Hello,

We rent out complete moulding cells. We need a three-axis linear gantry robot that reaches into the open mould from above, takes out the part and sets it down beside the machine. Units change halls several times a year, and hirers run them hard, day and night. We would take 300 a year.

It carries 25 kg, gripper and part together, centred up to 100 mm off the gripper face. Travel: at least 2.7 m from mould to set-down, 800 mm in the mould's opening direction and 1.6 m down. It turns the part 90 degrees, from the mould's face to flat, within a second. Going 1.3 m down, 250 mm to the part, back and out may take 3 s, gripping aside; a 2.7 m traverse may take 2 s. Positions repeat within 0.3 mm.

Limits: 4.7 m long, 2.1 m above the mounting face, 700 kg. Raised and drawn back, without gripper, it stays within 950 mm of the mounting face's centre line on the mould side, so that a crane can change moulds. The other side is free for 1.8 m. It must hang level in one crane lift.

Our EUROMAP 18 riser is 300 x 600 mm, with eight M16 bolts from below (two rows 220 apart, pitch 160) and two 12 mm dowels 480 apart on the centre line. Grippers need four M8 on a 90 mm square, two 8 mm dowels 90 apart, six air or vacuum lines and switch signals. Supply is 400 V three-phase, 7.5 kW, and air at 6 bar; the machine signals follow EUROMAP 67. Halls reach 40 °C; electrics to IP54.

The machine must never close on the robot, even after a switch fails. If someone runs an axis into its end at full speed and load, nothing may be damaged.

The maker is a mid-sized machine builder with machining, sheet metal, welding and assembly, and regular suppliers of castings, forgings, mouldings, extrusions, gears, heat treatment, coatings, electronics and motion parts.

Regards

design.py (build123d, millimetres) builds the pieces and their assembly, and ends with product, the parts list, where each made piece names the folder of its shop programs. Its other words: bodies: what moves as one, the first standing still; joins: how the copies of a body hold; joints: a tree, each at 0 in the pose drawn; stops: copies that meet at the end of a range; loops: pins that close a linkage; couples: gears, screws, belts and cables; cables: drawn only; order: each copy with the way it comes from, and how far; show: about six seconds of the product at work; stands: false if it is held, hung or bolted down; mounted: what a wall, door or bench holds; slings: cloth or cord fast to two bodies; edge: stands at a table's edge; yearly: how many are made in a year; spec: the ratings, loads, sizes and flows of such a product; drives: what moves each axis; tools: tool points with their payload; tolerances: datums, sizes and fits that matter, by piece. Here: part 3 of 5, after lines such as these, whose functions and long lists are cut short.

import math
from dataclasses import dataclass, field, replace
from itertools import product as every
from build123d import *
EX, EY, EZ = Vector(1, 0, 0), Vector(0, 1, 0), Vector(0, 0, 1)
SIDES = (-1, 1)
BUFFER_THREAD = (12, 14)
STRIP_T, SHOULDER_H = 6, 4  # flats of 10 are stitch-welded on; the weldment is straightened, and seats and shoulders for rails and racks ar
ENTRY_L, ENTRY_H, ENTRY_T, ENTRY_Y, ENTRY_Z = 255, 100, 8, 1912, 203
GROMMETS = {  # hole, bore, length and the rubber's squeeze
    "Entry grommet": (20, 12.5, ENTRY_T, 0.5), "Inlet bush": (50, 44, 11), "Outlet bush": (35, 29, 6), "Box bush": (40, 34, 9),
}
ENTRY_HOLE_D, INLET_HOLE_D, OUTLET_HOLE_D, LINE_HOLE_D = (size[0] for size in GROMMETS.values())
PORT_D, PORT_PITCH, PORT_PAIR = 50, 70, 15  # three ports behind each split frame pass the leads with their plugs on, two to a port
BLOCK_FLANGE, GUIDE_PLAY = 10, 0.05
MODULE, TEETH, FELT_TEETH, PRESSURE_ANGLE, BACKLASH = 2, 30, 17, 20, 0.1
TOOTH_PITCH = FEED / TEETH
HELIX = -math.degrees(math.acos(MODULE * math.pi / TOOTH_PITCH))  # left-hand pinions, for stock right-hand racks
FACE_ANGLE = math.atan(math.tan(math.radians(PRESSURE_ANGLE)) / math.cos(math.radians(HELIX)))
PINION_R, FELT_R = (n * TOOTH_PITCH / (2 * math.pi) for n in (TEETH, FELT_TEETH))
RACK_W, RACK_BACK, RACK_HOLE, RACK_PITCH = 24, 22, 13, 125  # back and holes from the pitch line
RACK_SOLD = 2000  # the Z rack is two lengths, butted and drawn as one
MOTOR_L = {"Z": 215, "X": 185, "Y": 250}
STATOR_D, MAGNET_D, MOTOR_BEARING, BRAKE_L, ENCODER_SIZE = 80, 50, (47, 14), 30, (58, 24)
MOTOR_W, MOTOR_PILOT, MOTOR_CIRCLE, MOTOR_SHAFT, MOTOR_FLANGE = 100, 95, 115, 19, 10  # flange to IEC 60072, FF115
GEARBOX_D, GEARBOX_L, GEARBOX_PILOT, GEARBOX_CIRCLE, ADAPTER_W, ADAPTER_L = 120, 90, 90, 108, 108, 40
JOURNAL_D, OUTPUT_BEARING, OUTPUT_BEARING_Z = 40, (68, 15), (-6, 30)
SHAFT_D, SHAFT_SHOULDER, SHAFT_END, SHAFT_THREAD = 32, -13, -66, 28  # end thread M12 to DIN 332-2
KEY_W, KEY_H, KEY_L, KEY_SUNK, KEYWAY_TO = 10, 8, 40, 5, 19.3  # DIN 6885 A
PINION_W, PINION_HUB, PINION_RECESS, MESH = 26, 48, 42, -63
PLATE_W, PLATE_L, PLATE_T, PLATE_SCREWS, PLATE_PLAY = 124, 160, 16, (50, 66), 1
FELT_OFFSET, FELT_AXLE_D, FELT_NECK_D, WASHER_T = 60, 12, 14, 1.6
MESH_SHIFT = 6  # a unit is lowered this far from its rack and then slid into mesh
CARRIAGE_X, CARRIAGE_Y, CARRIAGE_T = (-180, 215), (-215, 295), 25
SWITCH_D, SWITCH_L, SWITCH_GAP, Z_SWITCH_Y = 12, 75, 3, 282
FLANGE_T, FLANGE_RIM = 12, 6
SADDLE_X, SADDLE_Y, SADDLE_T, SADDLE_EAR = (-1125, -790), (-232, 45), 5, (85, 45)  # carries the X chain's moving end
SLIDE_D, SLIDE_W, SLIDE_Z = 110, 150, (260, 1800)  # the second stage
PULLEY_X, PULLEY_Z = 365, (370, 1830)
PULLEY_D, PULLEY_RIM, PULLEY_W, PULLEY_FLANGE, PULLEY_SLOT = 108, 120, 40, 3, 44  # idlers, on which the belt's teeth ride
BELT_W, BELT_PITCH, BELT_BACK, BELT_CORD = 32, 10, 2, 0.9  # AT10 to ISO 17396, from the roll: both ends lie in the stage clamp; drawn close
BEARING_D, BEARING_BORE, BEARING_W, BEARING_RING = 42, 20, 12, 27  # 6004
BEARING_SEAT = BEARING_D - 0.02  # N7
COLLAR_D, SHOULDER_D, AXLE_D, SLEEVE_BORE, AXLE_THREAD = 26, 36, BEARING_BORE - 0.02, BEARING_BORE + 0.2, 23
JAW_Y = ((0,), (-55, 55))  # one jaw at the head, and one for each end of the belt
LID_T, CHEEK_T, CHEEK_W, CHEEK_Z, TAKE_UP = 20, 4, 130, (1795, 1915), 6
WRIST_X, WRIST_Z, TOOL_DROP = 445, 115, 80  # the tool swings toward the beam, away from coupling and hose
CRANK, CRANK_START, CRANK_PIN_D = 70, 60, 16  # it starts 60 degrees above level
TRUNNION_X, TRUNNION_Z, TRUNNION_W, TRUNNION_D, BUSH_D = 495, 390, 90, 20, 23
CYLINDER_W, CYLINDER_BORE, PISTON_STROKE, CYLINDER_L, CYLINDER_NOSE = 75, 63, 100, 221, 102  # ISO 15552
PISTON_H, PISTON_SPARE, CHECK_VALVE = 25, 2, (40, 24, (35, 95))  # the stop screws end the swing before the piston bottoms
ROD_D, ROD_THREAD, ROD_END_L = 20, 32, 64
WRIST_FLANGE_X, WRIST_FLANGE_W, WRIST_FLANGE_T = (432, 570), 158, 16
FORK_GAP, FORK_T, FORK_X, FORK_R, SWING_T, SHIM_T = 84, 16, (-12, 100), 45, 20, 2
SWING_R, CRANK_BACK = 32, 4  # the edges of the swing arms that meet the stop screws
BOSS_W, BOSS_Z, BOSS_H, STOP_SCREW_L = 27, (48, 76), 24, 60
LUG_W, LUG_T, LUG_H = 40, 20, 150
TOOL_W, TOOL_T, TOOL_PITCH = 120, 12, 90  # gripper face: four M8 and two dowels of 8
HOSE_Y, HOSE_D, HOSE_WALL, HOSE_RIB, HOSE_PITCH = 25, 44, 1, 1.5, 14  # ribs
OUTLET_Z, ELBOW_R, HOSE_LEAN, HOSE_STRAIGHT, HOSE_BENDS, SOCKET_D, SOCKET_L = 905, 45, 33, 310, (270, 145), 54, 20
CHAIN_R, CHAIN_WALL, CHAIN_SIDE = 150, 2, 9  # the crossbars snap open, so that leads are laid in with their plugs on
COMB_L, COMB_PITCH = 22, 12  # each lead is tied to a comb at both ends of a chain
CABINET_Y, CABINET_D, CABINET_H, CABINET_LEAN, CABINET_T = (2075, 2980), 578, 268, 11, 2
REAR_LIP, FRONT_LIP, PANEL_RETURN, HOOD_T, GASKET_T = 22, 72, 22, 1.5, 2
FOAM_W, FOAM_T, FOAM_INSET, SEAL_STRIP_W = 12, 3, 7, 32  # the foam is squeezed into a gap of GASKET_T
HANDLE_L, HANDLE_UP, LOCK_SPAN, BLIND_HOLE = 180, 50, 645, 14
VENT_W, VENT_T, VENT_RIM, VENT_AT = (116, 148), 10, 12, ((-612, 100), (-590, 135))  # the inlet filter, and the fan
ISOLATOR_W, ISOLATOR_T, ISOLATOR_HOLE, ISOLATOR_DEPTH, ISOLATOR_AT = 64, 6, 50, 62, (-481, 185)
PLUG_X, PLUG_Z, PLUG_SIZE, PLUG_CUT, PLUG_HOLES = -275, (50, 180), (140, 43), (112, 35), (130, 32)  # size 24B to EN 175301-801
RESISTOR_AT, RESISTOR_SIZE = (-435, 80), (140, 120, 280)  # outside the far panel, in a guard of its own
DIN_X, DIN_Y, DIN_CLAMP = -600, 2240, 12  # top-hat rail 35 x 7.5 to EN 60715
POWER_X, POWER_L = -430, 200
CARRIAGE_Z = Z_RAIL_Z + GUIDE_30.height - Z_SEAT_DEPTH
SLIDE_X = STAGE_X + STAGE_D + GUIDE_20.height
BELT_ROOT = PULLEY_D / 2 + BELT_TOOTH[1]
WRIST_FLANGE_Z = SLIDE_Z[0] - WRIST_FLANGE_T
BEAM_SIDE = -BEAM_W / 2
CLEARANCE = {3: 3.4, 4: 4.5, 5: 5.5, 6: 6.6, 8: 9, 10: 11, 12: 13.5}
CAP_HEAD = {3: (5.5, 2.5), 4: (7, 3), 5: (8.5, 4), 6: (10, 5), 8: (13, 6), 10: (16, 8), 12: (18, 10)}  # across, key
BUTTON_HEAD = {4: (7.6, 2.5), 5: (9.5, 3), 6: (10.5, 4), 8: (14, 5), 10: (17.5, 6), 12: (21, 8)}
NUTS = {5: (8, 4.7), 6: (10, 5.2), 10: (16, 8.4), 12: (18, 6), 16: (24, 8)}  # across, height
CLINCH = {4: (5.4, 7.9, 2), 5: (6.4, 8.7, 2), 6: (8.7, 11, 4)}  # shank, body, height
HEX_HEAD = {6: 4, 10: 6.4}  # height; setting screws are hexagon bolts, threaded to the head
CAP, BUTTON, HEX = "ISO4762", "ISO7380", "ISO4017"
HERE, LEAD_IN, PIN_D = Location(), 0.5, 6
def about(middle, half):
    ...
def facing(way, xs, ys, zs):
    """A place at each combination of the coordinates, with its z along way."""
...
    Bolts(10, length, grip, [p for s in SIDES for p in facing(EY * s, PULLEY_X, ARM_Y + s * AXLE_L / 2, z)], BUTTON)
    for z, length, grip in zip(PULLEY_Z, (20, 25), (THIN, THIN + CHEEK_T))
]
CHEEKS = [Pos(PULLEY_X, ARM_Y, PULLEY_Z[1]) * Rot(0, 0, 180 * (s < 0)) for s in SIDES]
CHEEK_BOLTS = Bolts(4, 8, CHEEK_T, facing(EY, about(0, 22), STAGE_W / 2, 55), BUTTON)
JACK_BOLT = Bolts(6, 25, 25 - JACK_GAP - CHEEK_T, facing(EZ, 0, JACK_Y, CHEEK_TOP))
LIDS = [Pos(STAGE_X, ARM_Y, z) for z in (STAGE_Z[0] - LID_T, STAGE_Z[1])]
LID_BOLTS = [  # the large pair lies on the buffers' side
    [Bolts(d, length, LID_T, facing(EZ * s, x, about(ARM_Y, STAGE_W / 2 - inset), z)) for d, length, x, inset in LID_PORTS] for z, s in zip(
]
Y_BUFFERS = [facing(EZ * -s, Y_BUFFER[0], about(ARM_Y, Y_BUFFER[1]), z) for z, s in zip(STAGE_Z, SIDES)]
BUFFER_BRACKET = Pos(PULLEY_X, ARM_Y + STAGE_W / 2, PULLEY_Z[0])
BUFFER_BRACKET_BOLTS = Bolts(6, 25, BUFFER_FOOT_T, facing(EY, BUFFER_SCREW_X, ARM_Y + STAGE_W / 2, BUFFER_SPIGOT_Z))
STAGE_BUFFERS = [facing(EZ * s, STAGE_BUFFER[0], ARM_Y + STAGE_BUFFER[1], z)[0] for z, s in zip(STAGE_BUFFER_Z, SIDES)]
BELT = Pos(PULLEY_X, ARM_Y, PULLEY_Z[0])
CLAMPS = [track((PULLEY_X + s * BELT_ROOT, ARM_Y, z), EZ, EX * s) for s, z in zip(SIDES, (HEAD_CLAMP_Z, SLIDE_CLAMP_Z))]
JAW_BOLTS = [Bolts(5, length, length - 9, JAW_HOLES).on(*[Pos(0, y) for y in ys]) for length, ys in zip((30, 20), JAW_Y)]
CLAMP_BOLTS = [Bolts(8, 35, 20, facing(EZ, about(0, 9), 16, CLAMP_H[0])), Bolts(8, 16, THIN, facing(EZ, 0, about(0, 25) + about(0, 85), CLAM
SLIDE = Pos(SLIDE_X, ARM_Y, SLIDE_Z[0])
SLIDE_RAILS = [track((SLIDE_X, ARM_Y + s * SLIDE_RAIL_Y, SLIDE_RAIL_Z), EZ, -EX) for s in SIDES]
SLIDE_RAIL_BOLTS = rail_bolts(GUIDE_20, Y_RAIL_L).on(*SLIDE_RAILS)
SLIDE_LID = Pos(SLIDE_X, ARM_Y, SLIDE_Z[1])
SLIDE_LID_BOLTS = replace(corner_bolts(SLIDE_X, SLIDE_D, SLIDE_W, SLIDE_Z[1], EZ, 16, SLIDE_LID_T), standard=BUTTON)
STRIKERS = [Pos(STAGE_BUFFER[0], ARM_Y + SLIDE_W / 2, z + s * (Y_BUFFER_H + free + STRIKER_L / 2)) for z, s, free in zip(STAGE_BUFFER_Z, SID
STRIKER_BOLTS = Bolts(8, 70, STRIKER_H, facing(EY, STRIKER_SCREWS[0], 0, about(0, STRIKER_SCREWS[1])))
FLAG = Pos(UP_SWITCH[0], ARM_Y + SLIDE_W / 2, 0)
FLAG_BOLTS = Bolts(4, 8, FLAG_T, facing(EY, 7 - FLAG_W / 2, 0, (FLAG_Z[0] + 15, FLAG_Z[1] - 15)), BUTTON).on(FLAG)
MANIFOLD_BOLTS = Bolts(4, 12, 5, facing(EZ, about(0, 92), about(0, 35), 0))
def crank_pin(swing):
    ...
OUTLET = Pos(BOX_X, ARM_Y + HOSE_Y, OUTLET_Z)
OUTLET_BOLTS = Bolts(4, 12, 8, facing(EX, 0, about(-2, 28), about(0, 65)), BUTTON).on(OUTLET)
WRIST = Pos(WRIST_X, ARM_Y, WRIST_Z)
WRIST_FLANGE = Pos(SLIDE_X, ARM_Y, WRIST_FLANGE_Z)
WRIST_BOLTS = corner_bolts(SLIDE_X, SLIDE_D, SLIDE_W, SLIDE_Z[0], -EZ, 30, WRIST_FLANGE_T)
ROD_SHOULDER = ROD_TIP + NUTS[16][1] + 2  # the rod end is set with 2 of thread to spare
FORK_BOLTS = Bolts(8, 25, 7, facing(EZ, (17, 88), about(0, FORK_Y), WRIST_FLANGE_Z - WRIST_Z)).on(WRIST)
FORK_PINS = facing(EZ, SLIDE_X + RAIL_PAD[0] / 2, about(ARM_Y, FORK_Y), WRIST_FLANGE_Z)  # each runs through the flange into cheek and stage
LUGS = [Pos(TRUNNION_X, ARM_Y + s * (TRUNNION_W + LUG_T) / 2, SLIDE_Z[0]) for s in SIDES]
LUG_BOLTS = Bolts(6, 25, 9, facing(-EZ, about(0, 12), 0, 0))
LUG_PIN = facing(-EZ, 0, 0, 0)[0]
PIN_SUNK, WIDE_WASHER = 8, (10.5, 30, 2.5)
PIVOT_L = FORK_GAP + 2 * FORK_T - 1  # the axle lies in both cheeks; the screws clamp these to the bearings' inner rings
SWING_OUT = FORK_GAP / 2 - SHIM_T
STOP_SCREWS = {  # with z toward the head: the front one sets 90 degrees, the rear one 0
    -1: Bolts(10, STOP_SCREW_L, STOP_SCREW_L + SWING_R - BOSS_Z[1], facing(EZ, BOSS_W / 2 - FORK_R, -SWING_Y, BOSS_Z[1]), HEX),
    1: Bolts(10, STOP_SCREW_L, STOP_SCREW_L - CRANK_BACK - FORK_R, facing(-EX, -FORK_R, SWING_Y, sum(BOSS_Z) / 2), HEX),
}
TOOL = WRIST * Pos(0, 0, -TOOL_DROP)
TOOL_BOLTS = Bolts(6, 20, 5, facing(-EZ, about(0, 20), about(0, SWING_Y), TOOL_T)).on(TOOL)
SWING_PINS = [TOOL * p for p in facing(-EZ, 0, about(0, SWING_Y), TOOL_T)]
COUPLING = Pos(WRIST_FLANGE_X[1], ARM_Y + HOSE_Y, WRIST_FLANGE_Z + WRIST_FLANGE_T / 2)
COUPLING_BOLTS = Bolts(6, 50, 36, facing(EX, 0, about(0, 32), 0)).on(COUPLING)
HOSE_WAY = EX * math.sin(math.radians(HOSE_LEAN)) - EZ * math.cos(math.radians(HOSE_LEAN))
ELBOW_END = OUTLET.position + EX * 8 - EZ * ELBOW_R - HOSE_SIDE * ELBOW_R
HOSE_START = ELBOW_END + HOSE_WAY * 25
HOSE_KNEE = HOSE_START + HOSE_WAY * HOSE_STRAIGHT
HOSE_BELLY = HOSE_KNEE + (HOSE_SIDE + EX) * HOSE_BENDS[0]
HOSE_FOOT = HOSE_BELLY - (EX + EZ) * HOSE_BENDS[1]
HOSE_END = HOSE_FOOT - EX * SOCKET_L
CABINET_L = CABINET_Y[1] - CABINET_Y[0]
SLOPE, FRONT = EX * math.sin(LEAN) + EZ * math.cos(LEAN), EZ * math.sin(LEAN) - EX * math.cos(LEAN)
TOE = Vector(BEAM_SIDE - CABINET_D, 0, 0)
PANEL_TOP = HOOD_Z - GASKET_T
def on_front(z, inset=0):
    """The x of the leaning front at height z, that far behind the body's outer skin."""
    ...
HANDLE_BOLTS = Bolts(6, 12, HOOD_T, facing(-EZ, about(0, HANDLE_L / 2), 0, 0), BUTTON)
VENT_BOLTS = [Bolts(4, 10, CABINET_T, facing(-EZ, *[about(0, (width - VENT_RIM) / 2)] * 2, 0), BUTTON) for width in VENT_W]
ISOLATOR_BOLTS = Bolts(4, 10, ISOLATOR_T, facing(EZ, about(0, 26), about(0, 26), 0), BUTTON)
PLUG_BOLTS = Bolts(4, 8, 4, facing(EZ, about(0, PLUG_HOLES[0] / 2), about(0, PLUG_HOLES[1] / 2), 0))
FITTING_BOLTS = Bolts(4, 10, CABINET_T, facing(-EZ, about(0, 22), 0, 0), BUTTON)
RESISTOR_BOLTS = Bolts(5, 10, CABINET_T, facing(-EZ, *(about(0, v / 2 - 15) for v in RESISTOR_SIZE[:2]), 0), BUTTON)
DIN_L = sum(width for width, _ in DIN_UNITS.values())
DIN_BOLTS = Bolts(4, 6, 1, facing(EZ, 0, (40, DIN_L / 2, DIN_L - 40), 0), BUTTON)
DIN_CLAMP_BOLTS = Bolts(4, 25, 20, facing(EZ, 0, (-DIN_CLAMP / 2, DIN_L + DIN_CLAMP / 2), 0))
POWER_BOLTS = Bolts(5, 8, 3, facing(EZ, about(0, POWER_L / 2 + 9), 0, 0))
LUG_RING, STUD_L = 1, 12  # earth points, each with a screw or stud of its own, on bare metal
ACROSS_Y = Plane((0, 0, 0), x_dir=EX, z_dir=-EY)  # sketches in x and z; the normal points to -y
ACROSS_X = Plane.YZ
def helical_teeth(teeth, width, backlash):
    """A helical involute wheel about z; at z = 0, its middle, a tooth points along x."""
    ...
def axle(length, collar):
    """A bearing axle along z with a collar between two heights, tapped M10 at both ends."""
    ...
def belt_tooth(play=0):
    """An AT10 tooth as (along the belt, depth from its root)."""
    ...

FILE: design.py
# ================================================================ made pieces: wrist
def make_wrist_flange():
    with BuildPart() as plate:
        prism(rounded([x - SLIDE_X for x in WRIST_FLANGE_X], about(0, WRIST_FLANGE_W / 2), 6), Plane.XY, 0, WRIST_FLANGE_T)
        prism(rounded(about(TRUNNION_X - SLIDE_X - 6, 35), about(0, 25), 10), Plane.XY, 0, WRIST_FLANGE_T, Mode.SUBTRACT)
        for bolts in (WRIST_BOLTS, FORK_BOLTS, LUG_BOLTS.on(*LUGS)):
            bolts.clear(WRIST_FLANGE, WRIST_FLANGE_T)
        seat(PIN_D, 0, WRIST_FLANGE_T, within(WRIST_FLANGE, FORK_PINS + [lug * LUG_PIN for lug in LUGS]))
        COUPLING_BOLTS.tap(WRIST_FLANGE)
    return plate.part


def make_trunnion_lug():
    with BuildPart() as lug:
        prism(outline((-LUG_W / 2, 0), (LUG_W / 2, 0), (LUG_W / 2, LUG_H, 15), (-LUG_W / 2, LUG_H, 15)), ACROSS_Y, -LUG_T / 2, LUG_T / 2)
        seat(BUSH_D, -LUG_T / 2, LUG_T / 2, facing(EY, 0, 0, TRUNNION_Z - SLIDE_Z[0]))
        LUG_BOLTS.tap()
        seat(PIN_D, -PIN_SUNK - 2, 0, [LUG_PIN])
    return lug.part


def make_fork_cheek(side):
    top, (front, back), (low, high), inner = WRIST_FLANGE_Z - WRIST_Z, FORK_X, BOSS_Z, FORK_GAP / 2
    with BuildPart() as cheek:
        corners = [(front, top), (front, high, 9), (-FORK_R, high, 3), (-FORK_R, -FORK_R, FORK_R - 2), (FORK_R - 8, -FORK_R, 30), (back, 40, 30), (back, top)]
        prism(outline(*corners), ACROSS_Y, -side * inner, -side * (inner + FORK_T))
        prism(rounded((-FORK_R, BOSS_W - FORK_R), BOSS_Z, 3), ACROSS_Y, -side * inner, -side * (inner - BOSS_H))
        seat(BEARING_BORE, inner + FORK_T, inner, facing(EY * side, 0, 0, 0))
        STOP_SCREWS[side].tap(through=high - low)
        FORK_BOLTS.tap(WRIST)
        seat(PIN_D, -PIN_SUNK - 2, 0, within(WRIST, FORK_PINS))
    return cheek.part


def make_front_fork_cheek():
    return make_fork_cheek(-1)


def make_rear_fork_cheek():
    return make_fork_cheek(1)


def make_swing_arm(side):
    foot, outward, r, pin = TOOL_T - TOOL_DROP, facing(EY, 0, 0, 0), SWING_R, crank_pin(0) - WRIST.position
    top = pin.Z + 20
    with BuildPart() as arm:
        corners = [(-r, foot), (r, foot), (r, -20, 30), (pin.X + 23, top, 18), (CRANK_BACK, top, 8), (CRANK_BACK, r, 8), (-r, r, 26)]
        prism(outline(*corners), ACROSS_Y, -SWING_OUT, SWING_T - SWING_OUT)
        hole(SHOULDER_D, 0, SWING_OUT, outward)
        seat(BEARING_SEAT, SWING_OUT - BEARING_W, SWING_OUT, outward)
        seat(CRANK_PIN_D, SWING_OUT, SWING_OUT - SWING_T, facing(EY, *pin))
        TOOL_BOLTS.tap(WRIST)
        seat(PIN_D, -PIN_SUNK - 2, 0, within(WRIST, SWING_PINS))
        if side < 0:
            mirror(about=Plane.XZ, mode=Mode.REPLACE)
    return arm.part


def make_front_swing_arm():
    return make_swing_arm(-1)


def make_rear_swing_arm():
    return make_swing_arm(1)


def make_wrist_axle():
    with BuildPart() as part:
        axle(about(0, PIVOT_L / 2), about(0, SWING_OUT - BEARING_W))
    return part.part


TOOL_PINS = facing(EZ, about(0, TOOL_PITCH / 2), 0, 0)


def make_tool_plate():
    with BuildPart() as plate:
        prism(rounded(about(0, TOOL_W / 2), about(0, TOOL_W / 2), 8), Plane.XY, 0, TOOL_T)
        hole(32, 0, TOOL_T)
        hole(8, 0, TOOL_T, facing(EZ, about(0, TOOL_PITCH / 2), about(0, TOOL_PITCH / 2), 0))  # M8
        seat(8, TOOL_T, 0, TOOL_PINS)
        TOOL_BOLTS.clear(TOOL, TOOL_T)
        seat(PIN_D, 0, TOOL_T, within(TOOL, SWING_PINS))
    return plate.part


# ================================================================ bought pieces: standard parts
def make_screw(standard, d, length):
    (across, key), lead = (CAP_HEAD if standard == CAP else BUTTON_HEAD)[d], min(0.12 * d, 0.6)
    r, height = across / 2, d if standard == CAP else 0.55 * d
    head = [(r, 0.9 * d), (r - 0.08 * d, d)] if standard == CAP else [(r, 0.15 * height), (0.9 * r, 0.4 * height), (0.42 * r, height)]
    with BuildPart() as screw:
        turned((0, -length), (d / 2 - lead, -length), (d / 2, lead - length), (d / 2, 0), (r, 0), *head, (0, height))
        with BuildSketch(Plane.XY.offset(height)):
            RegularPolygon(key / 2, 6, major_radius=False)
        extrude(amount=-0.55 * height, mode=Mode.SUBTRACT)
    return screw.part


def make_hexagon_bolt(d, length):
    lead = min(0.12 * d, 0.6)
    with BuildPart() as bolt:
        turned((0, -length), (d / 2 - lead, -length), (d / 2, lead - length), (d / 2, 0), (0, 0))
        with BuildSketch():
            RegularPolygon(NUTS[d][0] / 2, 6, major_radius=False)
        extrude(amount=HEX_HEAD[d])
    return bolt.part


def make_nut(d):
    across, height = NUTS[d]
    with BuildPart() as nut:
        with BuildSketch():
            RegularPolygon(across / 2, 6, major_radius=False)
            Circle(d / 2, mode=Mode.SUBTRACT)
        extrude(amount=height)
    return nut.part


def make_earth_stud():
    with BuildPart() as stud:
        turned((0, 0), (2.5, 0), (2.5, STUD_L - 0.6), (1.9, STUD_L), (0, STUD_L))
    return stud.part


def make_dowel(d, length):
    r, lead = d / 2 + 0.005, d / 10  # m6
    with BuildPart() as pin:
        turned((0, 0), (r - lead, 0), (r, lead), (r, length - lead), (r - lead, length), (0, length))
    return pin.part


def make_ring(bore, outside, height):
    with BuildPart() as ring:
        rod(outside, 0, height)
        hole(bore, 0, height)
    return ring.part


def make_clinch_nut(d):
    shank, body, height = CLINCH[d]
    with BuildPart() as nut:
        turned((d / 2, -0.9), (shank / 2, -0.9), (shank / 2, 0), (body / 2, 0), (body / 2, height), (d / 2, height))
    return nut.part


def make_eye_bolt():
    with BuildPart() as eye:  # DIN 580 M16
        turned((0, -EYE_BOLT.length), (8, -EYE_BOLT.length), (8, 0), (17.5, 0), (17.5, 6), (12, 12), (0, 12))
        with Locations(Plane.XZ * Pos(0, 32)):
            Torus(24.5, 7)
    return eye.part


def make_buffer(d, height, *_, length=BUFFER_THREAD[1]):
    stud, r = BUFFER_THREAD[0], d / 2
    with BuildPart() as buffer:
        barrel = [(0.7 * r, 0), (r, 0.3 * height, r / 2), (r, 0.7 * height, r / 2), (0.75 * r, height)]
        turned((0, -length), (stud / 2, -length), (stud / 2, 0), *barrel, (0.4 * r, height), (0.4 * r, 12), (0, 12))
    return buffer.part


def make_switch():
    with BuildPart() as switch:
        turned((0, 0), (SWITCH_D / 2 - 0.6, 0), (SWITCH_D / 2, 0.6), (SWITCH_D / 2, SWITCH_L - 8), (5, SWITCH_L - 8), (5, SWITCH_L), (0, SWITCH_L))
    return switch.part


# ================================================================ bought pieces: guides and drives
def rail_section(guide, play=0):
    w, h, waist = guide.rail_w / 2 + play, guide.rail_h, 0.14 * guide.rail_w
    half = [(w, 0), (w, 0.25 * h), (w - waist, 0.4 * h), (w - waist, 0.6 * h), (w, 0.75 * h), (w, h + play)]
    return outline(*half, *[(-u, v) for u, v in half[::-1]])


def make_rail(guide, length):
    bolts = rail_bolts(guide, length)
    with BuildPart() as rail:
        prism(rail_section(guide), ACROSS_Y, -length, 0)
        bolts.clear(thick=guide.rail_h, play=guide.rail_hole - CLEARANCE[bolts.d])
    return rail.part


def make_block(guide):
    w, top, ends = min(guide.block_w, 2.2 * guide.rail_w) / 2, guide.height, guide.block_l / 2
    with BuildPart() as block:
        slab(about(0, w), about(0, guide.body_l / 2), (guide.under, top))
        slab(about(0, w - 1), about(0, ends), (guide.under, top - 1))  # end caps with their wipers
        rod(6, 0, 7, facing(-EY, 0, -ends, (guide.rail_h + top) / 2 - 2))  # grease nipple
        if guide.thread:
            hole(guide.block_screw, -guide.thread, 0, block_holes(guide))
        else:
            slab(about(0, guide.block_w / 2), about(0, guide.body_l / 2), (top - BLOCK_FLANGE, top))
            hole(CLEARANCE[guide.block_screw], -BLOCK_FLANGE, 0, block_holes(guide))
        prism(rail_section(guide, GUIDE_PLAY), ACROSS_Y, -ends, ends, Mode.SUBTRACT)
    return block.part


def make_rack(length):
    """The teeth point to -x from the pitch line at x = 0; half way up, a gap lies at y = 0."""
    flank, lean = math.tan(FACE_ANGLE), math.tan(math.radians(HELIX))
    tip, root = -MODULE, 1.25 * MODULE
    gap = [(depth, s * (TOOTH_PITCH / 4 - depth * flank)) for s, depth in ((-1, tip), (-1, root), (1, root), (1, tip))]
    teeth = [(x, y + k * TOOTH_PITCH - lean * RACK_W / 2, -RACK_W / 2) for k in range(1, int(length / TOOTH_PITCH + 0.1)) for x, y in gap]
    back = [(RACK_BACK, p[1], p[2]) for p in (teeth[-1], teeth[0])]
    with BuildPart() as rack:
        extrude(Face(Wire.make_polygon(teeth + back)), RACK_W * math.hypot(1, lean), dir=Vector(0, lean, 1).normalized())
        rack_bolts(length).clear(thick=RACK_W)
        hole(PIN_D, 0, RACK_W, rack_pins(length))
    return rack.part


def make_gearbox():
    r, pilot = GEARBOX_D / 2, GEARBOX_PILOT / 2 - 0.02
    with BuildPart() as gearbox:
        turned((JOURNAL_D / 2 + 0.05, -12), (pilot - 1, -12), (pilot, -11), (pilot, 0), (r - 1, 0), (r, 1), (r, GEARBOX_L - 3), (r - 3, GEARBOX_L), (JOURNAL_D / 2 + 0.05, GEARBOX_L))
        hole(OUTPUT_BEARING[0], 0, OUTPUT_BEARING[1], [Pos(0, 0, z) for z in OUTPUT_BEARING_Z])
        hole(8, -16, 0, GEARBOX_BOLTS.at)
    return gearbox.part


def make_adapter():
    with BuildPart() as adapter:
        prism(rounded(about(0, ADAPTER_W / 2), about(0, ADAPTER_W / 2), 14), Plane.XY, GEARBOX_L, MOTOR_FACE)
        hole(70, GEARBOX_L, MOTOR_FACE)
        hole(MOTOR_PILOT, MOTOR_FACE - 4, MOTOR_FACE)
        hole(8, -18, 0, MOTOR_BOLTS.at)
        hole(11, 0, ADAPTER_W, HUB_BOLT.at)  # the key's way to the clamp hub
    return adapter.part


def key_shape():
    with BuildSketch() as key:
        with Locations((0, (SHAFT_SHOULDER + SHAFT_END) / 2)):
            SlotOverall(KEY_L, KEY_W, rotation=90)
    return key.sketch


def make_output_shaft():
    r = SHAFT_D / 2 - 0.01
    with BuildPart() as shaft:
        turned((0, SHAFT_END), (r - 1, SHAFT_END), (r, SHAFT_END + 1), (r, SHAFT_SHOULDER), (JOURNAL_D / 2, SHAFT_SHOULDER), (JOURNAL_D / 2, 60), (0, 60))
        prism(key_shape(), ACROSS_X, SHAFT_D / 2 - KEY_SUNK, SHAFT_D, Mode.SUBTRACT)
        hole(END_BOLT.d, -SHAFT_THREAD, 0, END_BOLT.at)
    return shaft.part


def make_key():
    with BuildPart() as key:
        prism(key_shape(), ACROSS_X, SHAFT_D / 2 - KEY_SUNK, SHAFT_D / 2 - KEY_SUNK + KEY_H)
    return key.part


def make_input_hub():
    with BuildPart() as hub:
        turned((0, 60.1), (20, 60.1), (20, GEARBOX_L + 10), (25, GEARBOX_L + 10), (25, MOTOR_FACE - 6), (0, MOTOR_FACE - 6))
        hole(MOTOR_SHAFT, GEARBOX_L - 1, MOTOR_FACE)
        slab((0, 30), about(0, 0.75), (GEARBOX_L + 2, MOTOR_FACE), Mode.SUBTRACT)
        HUB_BOLT.clear(thick=30)
        hole(5, -25, 0, HUB_BOLT.at)
    return hub.part


def motor_plug(axis):
    """Where the one cable leaves a motor, with z along the cable."""
    rear = MOTOR_FACE + MOTOR_L[axis]
    return Plane((-30, 66, rear - 22), z_dir=-EX).location if axis == "Y" else Plane((0, 66, rear - 55) if axis == "Z" else (-66, 0, rear - 55), z_dir=-EZ).location


def make_motor(axis):
    w, rear, plug, inside = MOTOR_W / 2, MOTOR_FACE + MOTOR_L[axis], motor_plug(axis), motor_inside(axis)
    relief = w - 18  # the corners are cut back for the flange screws
    quarter = [(w, relief, 2), (relief, relief, 5), (relief, w, 2)]
    section = outline(*[(u * c - v * s, u * s + v * c, r) for c, s in ((1, 0), (0, 1), (-1, 0), (0, -1)) for u, v, r in quarter])
    with BuildPart() as motor:
        prism(rounded(about(0, w), about(0, w), 8), Plane.XY, MOTOR_FACE, MOTOR_FACE + MOTOR_FLANGE)
        prism(section, Plane.XY, MOTOR_FACE + MOTOR_FLANGE, rear)
        rod(MOTOR_PILOT - 0.04, MOTOR_FACE - 3, MOTOR_FACE)
        rod(26, -50, 0, [plug])
        elbow = (plug * Pos(0, 0, -36)).position
        rod(22, 0, 28, facing(EX if axis == "X" else -EY, *elbow))
        hole(MOTOR_SHAFT + 0.1, MOTOR_FACE - 3, rear - 8)
        hole(STATOR_D, *inside["stator"])
        hole(MOTOR_BEARING[0], 0, MOTOR_BEARING[1], [Pos(0, 0, z) for z in inside["bearings"]])
        hole(ENCODER_SIZE[0], inside["encoder"], rear - 8)
        hole(STATOR_D, inside["brake"], inside["brake"] + BRAKE_L)
        MOTOR_BOLTS.clear()
    return motor.part


def make_rotor(axis):
    start, end = motor_inside(axis)["stator"]
    with BuildPart() as rotor:
        rod(MOTOR_SHAFT, GEARBOX_L, MOTOR_FACE + MOTOR_L[axis] - 8.1)
        rod(MAGNET_D, start + 8, end - 8)
    return rotor.part


def make_stator(axis):
    start, end = motor_inside(axis)["stator"]
    return make_ring(MAGNET_D + 1, STATOR_D, end - start)


FELT_Z = MESH + PLATE_T


def make_felt_pinion():
    with BuildPart() as felt:
        with Locations((0, 0, FELT_Z)):
            add(helical_teeth(FELT_TEETH, RACK_W - 2, 3 * BACKLASH))
        hole(FELT_AXLE_D + 0.1, FELT_Z - RACK_W, 0)
    return felt.part


def make_felt_axle():
    r, (low, high) = FELT_AXLE_D / 2, about(FELT_Z, RACK_W / 2 - 0.9)
    with BuildPart() as stub:
        turned((0, low - 2), (9, low - 2), (9, low), (r, low), (r, high), (FELT_NECK_D / 2, high), (FELT_NECK_D / 2, 0), (4, 0), (4, 12), (0, 12))
    return stub.part


def make_oiler():
    with BuildPart() as oiler:
        prism(rounded(about(0, 80), about(0, 24), 5), Plane.XY, 0, OILER_BOLTS.grip)
        prism(rounded(about(0, 24), (0, 52), 8), ACROSS_X, -63, 63)
        OILER_BOLTS.clear()
    return oiler.part


def make_belt():
    span, wrap = PULLEY_Z[1] - PULLEY_Z[0], round(math.pi * (BELT_ROOT + BELT_CORD) / BELT_PITCH)
    run = [Pos(0, y) for y in range(BELT_PITCH // 2, span, BELT_PITCH)] + [Pos(0, span) * Rot(0, 0, 180 * (k + 0.5) / wrap) for k in range(wrap)]
    teeth = [half * p * Pos(BELT_ROOT - depth, u) for half in (HERE, Pos(0, span) * Rot(0, 0, 180)) for p in run for u, depth in belt_tooth()]
    with BuildPart() as belt:
        with BuildSketch(Plane.XZ):
            with Locations((0, span / 2)):
                SlotCenterToCenter(span, 2 * (BELT_ROOT + BELT_BACK), rotation=90)
            Polygon(*[tuple(p.position)[:2] for p in teeth], align=None, mode=Mode.SUBTRACT)
        extrude(amount=BELT_W / 2, both=True)
    return belt.part


BORE_Z = about(CYLINDER_L / 2 - CYLINDER_NOSE, (PISTON_STROKE + PISTON_H) / 2)


def make_cylinder():
    trunnions = facing(EY, 0, 0, 0)
    with BuildPart() as barrel:
        prism(rounded(about(0, CYLINDER_W / 2), about(0, CYLINDER_W / 2), 10), Plane.XY, -CYLINDER_NOSE, CYLINDER_L - CYLINDER_NOSE)
        rod(45, -CYLINDER_NOSE - 12, -CYLINDER_NOSE)
        rod(30, *about(0, TRUNNION_W / 2 - 0.1), trunnions)
        rod(TRUNNION_D - 0.05, *about(0, TRUNNION_W / 2 + LUG_T), trunnions)
        slab(about(0, CHECK_VALVE[0] / 2), (0, CYLINDER_W / 2 + CHECK_VALVE[1]), CHECK_VALVE[2])  # two piloted check valves shut the air in if the supply fails
        hole(CYLINDER_BORE, *BORE_Z)
        hole(ROD_D + 0.1, -CYLINDER_NOSE - 12, BORE_Z[0])
    return barrel.part


def make_piston():
    top = BORE_Z[1] - PISTON_SPARE
    with BuildPart() as piston:
        rod(CYLINDER_BORE - 0.1, top - PISTON_H, top)
        rod(ROD_D, ROD_SHOULDER, top)
        rod(16, ROD_SHOULDER - ROD_THREAD, ROD_SHOULDER)
    return piston.part


def make_rod_end():
    with BuildPart() as eye:  # ISO 8139, M16 x 1.5
        rod(42, -10.5, 10.5, facing(EY, 0, 0, 0))
        rod(20, 15, ROD_END_L)
        rod(24, ROD_END_L - 10, ROD_END_L)
        hole(CRANK_PIN_D + 0.05, -11, 11, facing(EY, 0, 0, 0))
        hole(16, ROD_END_L - 30, ROD_END_L)
    return eye.part


# ================================================================ bought pieces: chains and hose
def chain_link(chain, outer, foot=0, end=0):
    """Two side plates and their crossbars, along y; an end link has a foot on that side in place of the bars, and a comb at that end."""
    h, t = chain.height / 2, CHAIN_WALL
    face = chain.width / 2 - (0 if outer else CHAIN_SIDE - t)
    pins = facing(EX, 0, about(0, chain.pitch / 2), 0)
    with BuildPart() as link:
        with BuildSketch(*[Plane.YZ.offset(x) for x in (-face, face - t)]):
            SlotCenterToCenter(chain.pitch, chain.height)
        extrude(amount=t)
        for s in (foot,) if foot else SIDES:
            slab(about(0, face), about(0, (0.34 if foot else 0.29) * chain.pitch), (s * h, s * (h - t)))
        if foot:
            with Locations((0, end * (0.34 * chain.pitch + COMB_L / 2), foot * (h - t / 2))), GridLocations(COMB_PITCH, 0, chain.width // COMB_PITCH - 1, 1):
                Box(COMB_PITCH / 2, COMB_L, t)
        if outer:
            for s in SIDES:
                rod(h, s * face, s * (face - CHAIN_SIDE + t), pins)
            hole(h - 2 * t, -face, face, pins)
    return link.part


def make_chain(chain):
    """The loop about the origin, with both runs along +y and the fixed one below."""
    pins = [Vector(0, k * chain.pitch, -CHAIN_R) for k in range(chain.fixed, 0, -1)]
    pins += [Vector(0, -math.sin(a), -math.cos(a)) * CHAIN_R for a in (math.pi * k / chain.in_bend for k in range(chain.in_bend))]
    pins += [Vector(0, k * chain.pitch, CHAIN_R) for k in range(chain.moving + 1)]
    places = [Plane((a + b) / 2, x_dir=EX, z_dir=EX.cross(b - a)).location for a, b in zip(pins, pins[1:])]  # z points out of the loop
    last = len(places) - 1
    kinds = {k: (k % 2 == 0, *{0: (1, -1), last: (chain.foot, 1)}.get(k, ())) for k in range(last + 1)}
    links = {kind: chain_link(chain, *kind) for kind in set(kinds.values())}
    with BuildPart() as whole:
        add([places[k] * links[kind] for k, kind in kinds.items()])
        chain_bolts(chain).on(*chain_feet(chain)).clear()
    return whole.part

def hose_path():
    """The hose's middle line, from its start."""
    knee, belly, foot, end = (p - HOSE_START for p in (HOSE_KNEE, HOSE_BELLY, HOSE_FOOT, HOSE_END))
    with BuildLine() as path:
        Line((0, 0, 0), knee)
        TangentArc(knee, belly, tangent=HOSE_WAY)
        TangentArc(belly, foot, tangent=-EZ)
        Line(foot, end)
    return path.wire()


def make_hose():
    path = hose_path()
    count = 2 * round(path.length / HOSE_PITCH)
    planes = [Plane(path @ (k / count), x_dir=EY, z_dir=path % (k / count)) for k in range(count + 1)]
    with BuildPart() as hose:
        for wall, mode in ((0, Mode.ADD), (HOSE_WALL, Mode.SUBTRACT)):
            rings = [Wire.make_circle(HOSE_D / 2 - wall - HOSE_RIB * (k % 2) * (4 < k < count - 4), plane) for k, plane in enumerate(planes)]
            add(Solid.make_loft(rings, ruled=True), mode=mode, clean=False)
    return hose.part


def make_hose_outlet():
    end = facing(HOSE_WAY, *(ELBOW_END - OUTLET.position))
    mouth, bend = Plane.YZ.offset(8), Axis((8, 0, -ELBOW_R), EY)
    with BuildPart() as outlet:
        prism(rounded(about(-2, 42), about(0, 80), 6), ACROSS_X, 0, 8)
        for d, mode in ((SOCKET_D, Mode.ADD), (HOSE_D - 8, Mode.SUBTRACT)):
            revolve(Face(Wire.make_circle(d / 2, mouth)), bend, 90 - HOSE_LEAN, mode=mode)
            rod(d, 0, 25 + SOCKET_L, end, mode)
        hole(HOSE_D - 8, 0, 8, facing(EX, 0, 0, 0))
        hole(HOSE_D, 25, 25 + SOCKET_L, end)
        OUTLET_BOLTS.clear(OUTLET)
    return outlet.part


def make_coupling():
    end = HOSE_END - COUPLING.position
    socket = facing(EX, 0, 0, end.Z)
    with BuildPart() as coupling:
        prism(rounded(about(0, 42), (-38, end.Z + 30), 8), ACROSS_X, 0, 45)
        rod(SOCKET_D - 8, 45, end.X, socket)
        for x in (55, end.X - 18):
            rod(SOCKET_D + 4, x, x + 18, socket)
        rod(SOCKET_D, end.X, end.X + SOCKET_L, socket)
        hole(HOSE_D, end.X, end.X + SOCKET_L, socket)
        hole(HOSE_D - 10, 15, end.X, socket)
        hole(6, 0, 12, facing(EZ, (14, 31), [16 * (k - 1.5) for k in range(4)], -38))  # push-in ports for the gripper
        COUPLING_BOLTS.clear(COUPLING, 45)
    return coupling.part


def make_entry_plate():
    with BuildPart() as plate:  # it splits along both rows of grommets; drawn shut
        prism(rounded(about(0, ENTRY_H / 2), about(0, ENTRY_L / 2), 6), Plane.XY, 0, ENTRY_T)
        for s in SIDES:
            slab(about(s * PORT_PAIR, 0.5), about(0, ENTRY_L / 2), (ENTRY_T - 1, ENTRY_T), Mode.SUBTRACT)
        hole(ENTRY_HOLE_D, 0, ENTRY_T, ENTRY_HOLES)
        ENTRY_BOLTS.clear()
    return plate.part


def make_grommet(d, bore, length, squeeze=0.01):
    """Its collar lies on z = 0."""
    r = d / 2 + squeeze
    with BuildPart() as grommet:
        turned((bore / 2, -length), (r - 1, -length), (r, 1 - length), (r, 0), (r + 3, 0), (r + 3, 2, 1), (bore / 2, 2, 1))
    return grommet.part


def make_manifold(height):
    """Eight slices on a base, with a bus node at one end."""
    with BuildPart() as manifold:
        prism(rounded(about(0, 100), about(0, 45), 4), Plane.XY, 0, MANIFOLD_BOLTS.grip)
        slab(about(0, 84), about(0, 45), (0, 25))
        with Locations((-16, 0, 25)), GridLocations(16.5, 0, 8, 1):
            Box(15, 84, height - 25, align=(Align.CENTER, Align.CENTER, Align.MIN))
        slab((52, 84), about(0, 45), (25, height))
        MANIFOLD_BOLTS.clear()
    return manifold.part


# ================================================================ bought pieces: cabinet
def make_vent(end, depth):
    """A louvred filter frame; with depth, the fan behind it."""
    width, cut = VENT_W[end], VENT_W[end] - 2 * VENT_RIM
    with BuildPart() as vent:
        prism(rounded(about(0, width / 2), about(0, width / 2), 4), Plane.XY, 0, VENT_T)
        prism(rounded(about(0, cut / 2 - 0.5), about(0, cut / 2 - 0.5), 3), Plane.XY, -depth, 0)
        hole(cut - 8, -depth, 3)
        with GridLocations(0, 10, 1, cut // 10):
            Box(cut, 4, VENT_T, align=(Align.CENTER, Align.CENTER, Align.MIN), mode=Mode.SUBTRACT)
        hole(4, 1 - VENT_T, 0, VENT_BOLTS[end].at)
    return vent.part


def make_resistor():
    """A terminal box, and four wound tubes in a slotted guard."""
    (w, h, length), box = RESISTOR_SIZE, 50
    with BuildPart() as resistor:
        prism(rounded(about(0, w / 2), about(0, h / 2), 4), Plane.XY, 0, length)
        slab(about(0, w / 2 - 1), about(0, h / 2 - 1), (box, length - 1), Mode.SUBTRACT)
        with Locations((0, 0, (box + length) / 2)), Locations(*[(0, 0, 14 * k) for k in range(-7, 8)]):
            Box(w - 30, h, 6, mode=Mode.SUBTRACT)
        rod(30, box, length - 1, facing(EZ, about(0, 30), about(0, 25), 0))
        rod(22, -16, 0)
        hole(5, -10, 0, RESISTOR_BOLTS.at)
    return resistor.part


def make_isolator():
    with BuildPart() as switch:
        prism(rounded(about(0, ISOLATOR_W / 2), about(0, ISOLATOR_W / 2), 6), Plane.XY, 0, ISOLATOR_T)
        rod(ISOLATOR_HOLE - 2, -ISOLATOR_DEPTH, 0)
        hole(8.1, -30, ISOLATOR_T)
        ISOLATOR_BOLTS.clear()
    return switch.part


def make_isolator_knob():
    with BuildPart() as knob:
        rod(50, ISOLATOR_T + 0.1, 18)
        prism(rounded(about(0, 6), about(0, 25), 4), Plane.XY, 18, 36)
        rod(8, -25, 18)
    return knob.part


def make_plug():
    (length, width), (cut_l, cut_w) = PLUG_SIZE, PLUG_CUT
    with BuildPart() as plug:
        prism(rounded(about(0, length / 2), about(0, width / 2), 4), Plane.XY, 0, PLUG_BOLTS.grip)
        prism(rounded(about(0, 60), about(0, width / 2), 5), Plane.XY, 0, 27)
        prism(rounded(about(0, width / 2 + 1), (25, 39), 6), ACROSS_X, -60, 60)  # protecting cover
        rod(8, -55, 55, facing(EX, 0, -width / 2 - 2, 20))  # locking lever
        slab(about(0, cut_l / 2 - 3), about(0, cut_w / 2 - 1), (-20, 0))
        PLUG_BOLTS.clear()
    return plug.part


def make_air_unit():
    upright = facing(EY, 0, 0, 30)
    with BuildPart() as unit:
        slab(about(0, 30), about(0, 26), (0, 56))
        rod(44, -100, -26, upright)  # filter bowl
        rod(36, 26, 70, upright)  # regulator knob
        rod(40, 56, 72)  # gauge
        rod(20, -16, 0)
        hole(16.7, 16, 30, facing(EX, 0, 0, 30))  # inlet G3/8
        hole(4, -10, 0, FITTING_BOLTS.at)
    return unit.part


def make_pendant_socket():
    with BuildPart() as socket:
        prism(rounded(about(0, 29), about(0, 17), 8), Plane.XY, 0, 11)
        rod(27, 11, 30)
        rod(22, -16, 0)
        hole(21, 16, 30)
        hole(4, -10, 0, FITTING_BOLTS.at)
    return socket.part


def make_handle():
    half = HANDLE_L / 2
    with BuildPart() as handle:
        bow = outline((-half - 11, 0), (11 - half, 0), (13 - half, 28, 10), (half - 13, 28, 10), (half - 11, 0), (half + 11, 0), (half + 7, 44, 22), (-half - 7, 44, 22))
        prism(bow, ACROSS_Y, -11, 11)
        hole(6, -14, 0, HANDLE_BOLTS.at)
    return handle.part


def make_gasket():
    low, high = FRONT_LIP + 1, PANEL_TOP
    with BuildPart() as gasket:
        start = TOE + SLOPE * low - FRONT * GASKET_T
        strip = bent([(start.X, start.Z), (on_front(high, GASKET_T), high), (BEAM_SIDE - 15, high)], FOAM_T, 0.2)
        prism(strip, ACROSS_Y, -FOAM_W, 0)
    return gasket.part


def make_long_gasket():
    with BuildPart() as gasket:
        slab(about(0, FOAM_W / 2), about(0, CABINET_L / 2 - FOAM_INSET - FOAM_W), (0, FOAM_T))
    return gasket.part


def make_blind_plug():
    r, room, collar = BLIND_HOLE / 2 + 0.3, BUTTON_HEAD[HANDLE_BOLTS.d][0] / 2 + 0.25, BLIND_HOLE / 2 + 2  # the rubber is squeezed by 0.3
    with BuildPart() as plug:
        turned((0, 2), (room, 2), (room, -CABINET_T), (r, -CABINET_T), (r, 0), (collar, 0), (collar, 3.5, 2), (0, 3.5))
    return plug.part


def hat_section(play):
    half = [(13.5 + play, 0), (13.5 + play, 6.5 - play), (17.5 + play, 6.5 - play), (17.5 + play, 7.5)]
    return outline(*half, *[(-u, v) for u, v in half[::-1]])


def make_din_rail():
    with BuildPart() as rail:
        prism(hat_section(0), ACROSS_Y, -DIN_L - DIN_CLAMP, DIN_CLAMP)
        slab(about(0, 12.5), (-DIN_CLAMP, DIN_L + DIN_CLAMP), (1, 7.5), Mode.SUBTRACT)
        DIN_BOLTS.clear()
        DIN_CLAMP_BOLTS.clear(thick=1)
    return rail.part


def make_din_unit(width, height, depth=90):
    shoulder = height - min(18, height / 4)
    half = [(depth / 2, 4), (depth / 2, shoulder), (depth / 4, shoulder), (depth / 4, height)]
    with BuildPart() as unit:
        prism(outline(*half, *[(-u, v) for u, v in half[::-1]]), ACROSS_Y, -width / 2, width / 2)
        prism(hat_section(0.05), ACROSS_Y, -width, width, Mode.SUBTRACT)
    return unit.part


def make_din_clamp():
    with BuildPart() as clamp:
        add(make_din_unit(DIN_CLAMP, DIN_CLAMP_BOLTS.grip, 44))
        hole(CLEARANCE[4], 0, DIN_CLAMP_BOLTS.grip)
    return clamp.part


def make_power_unit(width, height, fins=0):
    with BuildPart() as unit:
        slab(about(0, POWER_L / 2), about(0, width / 2), (0, height))
        slab(about(0, POWER_L / 2 + 17), about(0, width / 2 - 8), (0, POWER_BOLTS.grip))
        if fins:
            with Locations((0, 0, 22)), GridLocations(0, width / (fins + 1), 1, fins):
                Box(POWER_L, 3, 32, mode=Mode.SUBTRACT)
        POWER_BOLTS.clear()
    return unit.part


def make_earth_lug():
    with BuildPart() as lug:
        rod(11, 0, LUG_RING)
        slab((0, 20), about(0, 3), (0, LUG_RING))
        slab((11, 20), about(0, 3), (LUG_RING, 6))
        hole(5.3, 0, LUG_RING)
    return lug.part


# ================================================================ every copy: its piece, its body and its place
PLACES = {}


def place(piece, body, *locations):
    """Notes the copies and returns their names."""
    known = PLACES.setdefault(piece, [])
    known += [(body, location) for location in locations]
    return [f"{piece}-{k + 1}" for k in range(len(known) - len(locations), len(known))]


def copies(piece, shape):
    return [location * shape for _, location in PLACES[piece]]


def put(names, way=None, travel=40, then=None):
    """A step of the order; then is a further move, for what is brought into a closed room."""
    way = way and [round(v, 6) + 0 for v in way]
    if then:
        return [{"put": names, "path": [[v * travel for v in way], list(then)]}]
    return [{"put": names, "from": way, "travel": travel} if way else {"put": names}]


def each(piece, body, locations, travel, sign=1, then=None):
    """Places copies that each come in along their own z, and returns the steps."""
    steps = {}
    for name, location in zip(place(piece, body, *locations), locations):
        steps.setdefault(tuple(round(v, 6) for v in Plane(location).z_dir * sign), []).append(name)
    return [step for way, names in steps.items() for step in put(names, way, travel, then)]


def fit(piece, body, way, *locations, travel=40):
    return put(place(piece, body, *locations), way, travel)


SCREWS, JOINS = {}, [["Switch panel-1", "Cabinet body-1", "weld"]]


def screw(body, bolts, then=None):
    SCREWS[bolts.name] = (bolts.standard, bolts.d, bolts.length)
    return each(bolts.name, body, [p * Pos(0, 0, bolts.grip) for p in bolts.at], bolts.length + (65 if then else 2), then=then)


def screws(name):
    return copies(name, make_screw(*SCREWS[name]))


def joined(steps, kind, *hosts):
    JOINS.extend([name, host, kind] for step in steps for name in step["put"] for host in hosts)
    return steps


def group(name, *steps):
    return [{"group": name, "steps": [step for some in steps for step in some]}]


def clinch_nuts(body, bolts, thickness, host, then=None):
    return joined(each(f"Clinch nut M{bolts.d}", body, [p * Pos(0, 0, -thickness) * Rot(180, 0, 0) for p in bolts.at], 5, then=then), "press", host)


def standoffs(body, bolts, length, host):
    return joined(each(f"Standoff M{bolts.d}x{length}", body, [p * Pos(0, 0, -length) for p in bolts.at], length + 2, -1), "press", host)


def grommets(piece, body, locations, *hosts, then=None):
    return joined(each(piece, body, locations, GROMMETS[piece][2] + 3, then=then), "press", *hosts)


def entry_grommets(k):
    return grommets("Entry grommet", B, [ENTRIES[k] * way * Pos(0, 0, ENTRY_T) for way in ENTRY_HOLES], f"Cable entry plate-{k + 1}")


def rack_steps(axis, body, bolts, *hosts):
    """Each length of rack has a host and two pins. Their round holes are reamed through the rack once it is screwed against its shoulder."""
    steps = each(f"{axis} rack", body, [RACKS[axis][0]], 40) + screw(body, bolts)
    for k, host in enumerate(hosts):
        pins = [p * Pos(0, 0, -STRIP_T) for p in RACK_PINS[axis][2 * k : 2 * k + 2]]
        steps += joined(each("Dowel 6x30", body, pins, 35), "press", f"{axis} rack-1")
        in_holes = steps[-1]["put"][: 1 if axis == "Y" else 2]  # the Y rack's upper pin stands in a slot
        JOINS.extend([name, host, "press"] for name in in_holes)
    return steps


def locked_screw(name, body, bolts):
    """A setting screw with its lock nut run on."""
    return group(name, put(screw(body, bolts)[0]["put"]), each(f"Nut M{bolts.d}", body, bolts.at, bolts.length, -1))


def switch_steps(body, frame, start, thick):
    """A switch between two nuts, in a plate that begins that far behind its face."""
    nuts = [frame * Pos(0, 0, start) * Rot(180, 0, 0), frame * Pos(0, 0, start + thick)]
    return each("Proximity switch", body, [frame], SWITCH_L) + each("Switch nut", body, nuts, SWITCH_L)


def setter_steps(axis, body):
    frame, plane = SETTERS[axis], Plane(SETTERS[axis])
    steps = locked_screw(f"{axis} mesh screw", body, MESH_BOLT.on(frame))
    steps += group(f"{axis} setter", put(place("Mesh setter", body, frame)), put([f"@{axis} mesh screw"], -plane.x_dir, MESH_BOLT.length))
    return steps + put([f"@{axis} setter"], plane.z_dir, 20) + screw(body, SETTER_BOLTS.on(frame))


def drive_steps(axis, body):
    """Builds a drive unit on the bench, lowers it beside its rack and slides it into mesh."""
    frame, pinion, rotor, felt = DRIVES[axis], f"{axis} pinion", f"{axis} rotor", f"{axis} felt"
    up, inward = Plane(frame).z_dir, Plane(frame).x_dir
    gap = (frame.inverse() * RACKS[axis][0]).position.Y % TOOTH_PITCH
    wheel, stub = frame * Rot(0, 0, math.degrees(gap / PINION_R)), frame * FELT_HOLES[FELT_SIDE[axis]]
    gearbox = [*place(f"{axis} gearbox", body, frame), *place(f"{axis} motor adapter", body, frame)]
    gearbox += [*place(f"{axis} output shaft", pinion, wheel), *place(f"{axis} input hub", rotor, frame)]
    gearbox += place(f"{axis} output bearing", body, *[frame * Pos(0, 0, z) for z in OUTPUT_BEARING_Z])
    inside = motor_inside(axis)
    motor = place(f"{axis} motor", body, frame) + place(f"{axis} rotor", rotor, frame)
    for part, heights in (("stator", inside["stator"][:1]), ("motor bearing", inside["bearings"]), ("encoder", [inside["encoder"]]), ("brake", [inside["brake"]])):
        motor += place(f"{axis} {part}", body, *[frame * Pos(0, 0, z) for z in heights])
    JOINS.append([f"{axis} input hub-1", f"{axis} rotor-1", "clamp"])
    bolts = DRIVE_BOLTS[axis]
    washers = each("Washer M8", body, [p * Pos(0, 0, bolts.grip - WASHER_T) for p in bolts.at], 10)
    return group(
        f"{axis} drive",
        put(gearbox),
        put(motor, up, 50),
        screw(body, MOTOR_BOLTS.on(frame)),
        screw(rotor, HUB_BOLT.on(frame)),
        fit("Drive stand" if axis == "X" else "Gearbox plate", body, -up, frame, travel=80),
        screw(body, GEARBOX_BOLTS.on(frame)),
        fit("Key", pinion, Plane(wheel).x_dir, wheel, travel=10),
        fit("Pinion", pinion, -up, wheel, travel=70),
        fit("End washer", pinion, -up, wheel, travel=15),
        screw(pinion, END_BOLT.on(wheel)),
        put(place("Felt axle", body, stub) + place("Felt pinion", felt, stub * Rot(0, 0, math.degrees(gap / FELT_R))), -up, 70),
    ) + [{"put": [f"@{axis} drive"], "path": [list(-inward * MESH_SHIFT), list(up * 100)]}] + washers + screw(body, bolts) + setter_steps(axis, body)


def bearing(inner_body, outer_body, frame, host):
    """A bearing that is pressed in along -z of the frame, on whose z = 0 it then stands."""
    names = place("Bearing inner ring", inner_body, frame) + place("Bearing outer ring", outer_body, frame)
    JOINS.append([names[1], host, "press"])
    return put(names, Plane(frame).z_dir, 20)


def pulley_steps(k):
    frame, body, seat = PULLEYS[k], ("lower pulley", "upper pulley")[k], PULLEY_W / 2 - BEARING_W
    return group(
        body,
        put(place("Pulley", body, frame)),
        bearing("first stage", body, frame * Rot(180, 0, 0) * Pos(0, 0, seat), f"Pulley-{k + 1}"),
        fit("Bearing spacer", "first stage", EY, frame * Pos(0, 0, -seat)),
        bearing("first stage", body, frame * Pos(0, 0, seat), f"Pulley-{k + 1}"),
        fit("Pulley axle", "first stage", -EY, frame, travel=120),
        fit("Axle sleeve", "first stage", EY, frame * Pos(0, 0, PULLEY_W / 2), travel=70),
    )


def cheek_steps(k):
    """A cheek with its jack screw, whose lock nut lies under the flange."""
    jack = JACK_BOLT.on(CHEEKS[k])
    nut = each("Nut M6", "first stage", [jack.at[0] * Pos(0, 0, -CHEEK_T) * Rot(180, 0, 0)], 15)
    cheek = group(f"cheek {k + 1}", put(place("Pulley cheek", "first stage", CHEEKS[k])), screw("first stage", jack), nut)
    return cheek + put([f"@cheek {k + 1}"], EY * SIDES[k], 50)


def swing_arm_steps(piece, side):
    frame = WRIST * Rot(-90 * side, 0, 0) * Pos(0, 0, SWING_OUT - BEARING_W)
    return group(piece, put(place(piece, "wrist", WRIST)), bearing("second stage", "wrist", frame, f"{piece}-1"))


def lug_steps(k):
    bush = each("Bush", "second stage", [LUGS[k] * Pos(0, -LUG_T / 2, TRUNNION_Z - SLIDE_Z[0]) * Rot(-90, 0, 0)], 25)
    pin = each("Dowel 6x20", "second stage", [LUGS[k] * LUG_PIN * Pos(0, 0, -PIN_SUNK)], 15)
    return group(f"lug {k + 1}", put(place("Trunnion lug", "second stage", LUGS[k])), joined(bush + pin, "press", f"Trunnion lug-{k + 1}"))


def clamp_steps(k, piece, body, way):
    """The toothed jaws go behind the belt, and the clamp is screwed to them."""
    jaws = [{"put": place("Clamp jaw", body, CLAMPS[k] * Pos(0, y)), "path": [way]} for y in JAW_Y[k]]
    return jaws + each(piece, body, [CLAMPS[k]], 30) + screw(body, JAW_BOLTS[k].on(CLAMPS[k]))


def lid_steps(k):
    name, body = ("lower lid", "upper lid")[k], "first stage"
    return group(name, put(place("Stage lid", body, LIDS[k])), each("Small buffer", body, Y_BUFFERS[k], 16))


def stop_steps(k):
    stop = group(f"stop {k + 1}", put(place("Stop block", "beam", STOPS[k])), each("Large buffer", "beam", Z_BUFFER.on(STOPS[k]).at, 16))
    return stop + put([f"@stop {k + 1}"], EZ, 100)


B, C, A, S1, S2 = "beam", "carriage", "arm", "first stage", "second stage"
ORDER = [
    # the beam: stitch-welded, straightened, then milled, drilled and tapped in line
    *put(place("Beam", B, BEAM)),
    *joined(fit("End plate", B, -EY, BEAM_ENDS[0]) + fit("End plate", B, EY, BEAM_ENDS[1]) + fit("Foot", B, -EZ, FOOT), "weld", "Beam-1"),
    *joined([step for strip in RAIL_STRIPS for step in fit("Rail strip", B, EZ, strip)], "weld", "Beam-1"),
    *joined(fit("Rack strip", B, EZ, Z_RACK) + fit("Root rack strip", B, EZ, Z_RACK * Pos(0, RACK_SOLD)), "weld", "Beam-1"),
    *joined(fit("Stop pad", B, EZ, *STOPS), "weld", "Beam-1"),
    *fit("Z rail", B, EZ, *Z_RAILS), *screw(B, Z_RAIL_BOLTS),
    *fit("Mould cam", B, EZ, BEAM), *screw(B, CAM_BOLTS),
    *rack_steps("Z", B, Z_RACK_BOLTS, "Rack strip-1", "Root rack strip-1"),
    # the carriage
    *fit("Z block", C, EY, *Z_BLOCKS, travel=680),
    *group(
        "carriage plate",
        put(place("Carriage", C, CARRIAGE)),
        fit("X block", C, EZ, *X_BLOCKS), screw(C, X_BLOCK_BOLTS),
        each("Buffer washer", C, X_BUFFERS.at, 10), each("X buffer", C, [p * Pos(0, 0, X_BUFFERS.grip) for p in X_BUFFERS.at], X_BUFFERS.length + 2),
        switch_steps(C, Z_SWITCH, CARRIAGE_Z - Z_SWITCH.position.Z, CARRIAGE_T),
    ),
    *put(["@carriage plate"], EZ, 60), *screw(C, Z_BLOCK_BOLTS),
    *[step for frame, bolts, s in zip(BUFFER_PLATES, BUFFER_PLATE_BOLTS, SIDES) for step in fit("Buffer plate", C, EY * s, frame) + screw(C, bolts)],
    *fit("Chain bracket", C, EZ, BRACKET), *screw(C, BRACKET_BOLTS),
    *fit("Tie bracket", C, EZ, TIE), *screw(C, TIE_BOLTS.on(TIE)),
    *fit("Lubricator", C, EZ, OILER), *screw(C, OILER_BOLTS.on(OILER)),
    # the arm with its head
    *group("head", put(place("Head plate", A, HEAD)), fit("Y block", A, EX, *Y_BLOCKS), screw(A, Y_BLOCK_BOLTS)),
    *group("saddle", put(place("Chain saddle", A, SADDLE)), joined(fit("Cable duct", A, EZ, SADDLE * Pos(0, 0, SADDLE_T)), "weld", "Chain saddle-1")),  # spot welds
    *group(
        "arm tube",
        put(place("Arm", A, ARM)),
        joined(fit("Front strip", A, -EZ, ARM) + fit("Rear strip", A, -EZ, ARM) + fit("Arm flange", A, EX, FLANGE) + fit("Tail plate", A, -EX, TAIL), "weld", "Arm-1"),
        fit("X rail", A, -EZ, *X_RAILS), screw(A, X_RAIL_BOLTS),
        rack_steps("X", A, X_RACK_BOLTS, "Rear strip-1"),
        joined(each("Head pin", A, [p * Pos(0, 0, -FLANGE_T) for p in HEAD_PINS], 30), "press", "Arm flange-1"),
        put(["@head"], EX), screw(A, HEAD_BOLTS),
        put(["@saddle"], EZ), screw(A, SADDLE_BOLTS),
        grommets("Inlet bush", A, [p * Pos(0, 0, SADDLE_T) for p in ARM_INLET], "Chain saddle-1", "Arm-1", then=EX * 120), grommets("Outlet bush", A, ARM_OUTLETS, "Arm-1"),
        joined(each("Type plate", A, [TYPE_PLATE], 10), "glue", "Arm-1"),
    ),
    *put(["@arm tube"], EX, 1700),
    *fit("Tail stop", A, -EZ, TAIL_STOP_AT, travel=280), *screw(A, TAIL_STOP_BOLTS),
    *fit("Tail cap", A, -EX, TAIL), *screw(A, TAIL_BOLTS),
    # the first stage, with pulleys and belt
    *pulley_steps(0), *pulley_steps(1), *lid_steps(0), *lid_steps(1),
    *group(
        "stage",
        put(place("First stage", S1, STAGE)),
        fit("Y rail", S1, -EX, *Y_RAILS), screw(S1, Y_RAIL_BOLTS),
        rack_steps("Y", S1, Y_RACK_BOLTS, "First stage-1"),
        fit("Stage block", S1, EX, *SLIDE_BLOCKS), screw(S1, SLIDE_BLOCK_BOLTS),
        put(["@lower pulley"], -EZ, 140), screw(S1, AXLE_BOLTS[0]),
        put(["@upper pulley"], EZ, 150),
        [{"put": place("Belt", S1, BELT), "in_place": "threaded"}],
        put(["@upper lid"], EZ, 60), *[screw(S1, bolts) for bolts in LID_BOLTS[1]],
        cheek_steps(0), cheek_steps(1),
        screw(S1, CHEEK_BOLTS.on(*CHEEKS)), screw(S1, AXLE_BOLTS[1]),
        clamp_steps(0, "Head clamp", A, [-50, 0, 0]), clamp_steps(1, "Stage clamp", S2, [0, -150, 0]),
    ),

    *put(["@stage"], EZ, 600), *screw(A, CLAMP_BOLTS[0].on(CLAMPS[0]), then=EY * -200),
    *put(["@lower lid"], -EZ, 60), *[step for bolts in LID_BOLTS[0] for step in screw(S1, bolts)],
    # the second stage and the wrist
    *group(
        "slide",
        put(place("Second stage", S2, SLIDE)),
        fit("Stage rail", S2, -EX, *SLIDE_RAILS), screw(S2, SLIDE_RAIL_BOLTS), fit("Switch flag", S2, EY, FLAG), screw(S2, FLAG_BOLTS),
    ),
    *put(["@slide"], EZ, 1700), *screw(S2, CLAMP_BOLTS[1].on(CLAMPS[1])),
    *group("stage buffers", put(place("Buffer bracket", S1, BUFFER_BRACKET)), each("Small buffer", S1, STAGE_BUFFERS, 16)),
    *put(["@stage buffers"], EY), *screw(S1, BUFFER_BRACKET_BOLTS),
    *fit("Striker", S2, EY, *STRIKERS), *screw(S2, STRIKER_BOLTS.on(*STRIKERS)),
    *fit("Second stage lid", S2, EZ, SLIDE_LID), *screw(S2, SLIDE_LID_BOLTS),
    *lug_steps(0), *lug_steps(1), *swing_arm_steps("Front swing arm", -1), *swing_arm_steps("Rear swing arm", 1),
    *locked_screw("front stop", S2, STOP_SCREWS[-1].on(WRIST)), *locked_screw("rear stop", S2, STOP_SCREWS[1].on(WRIST)),
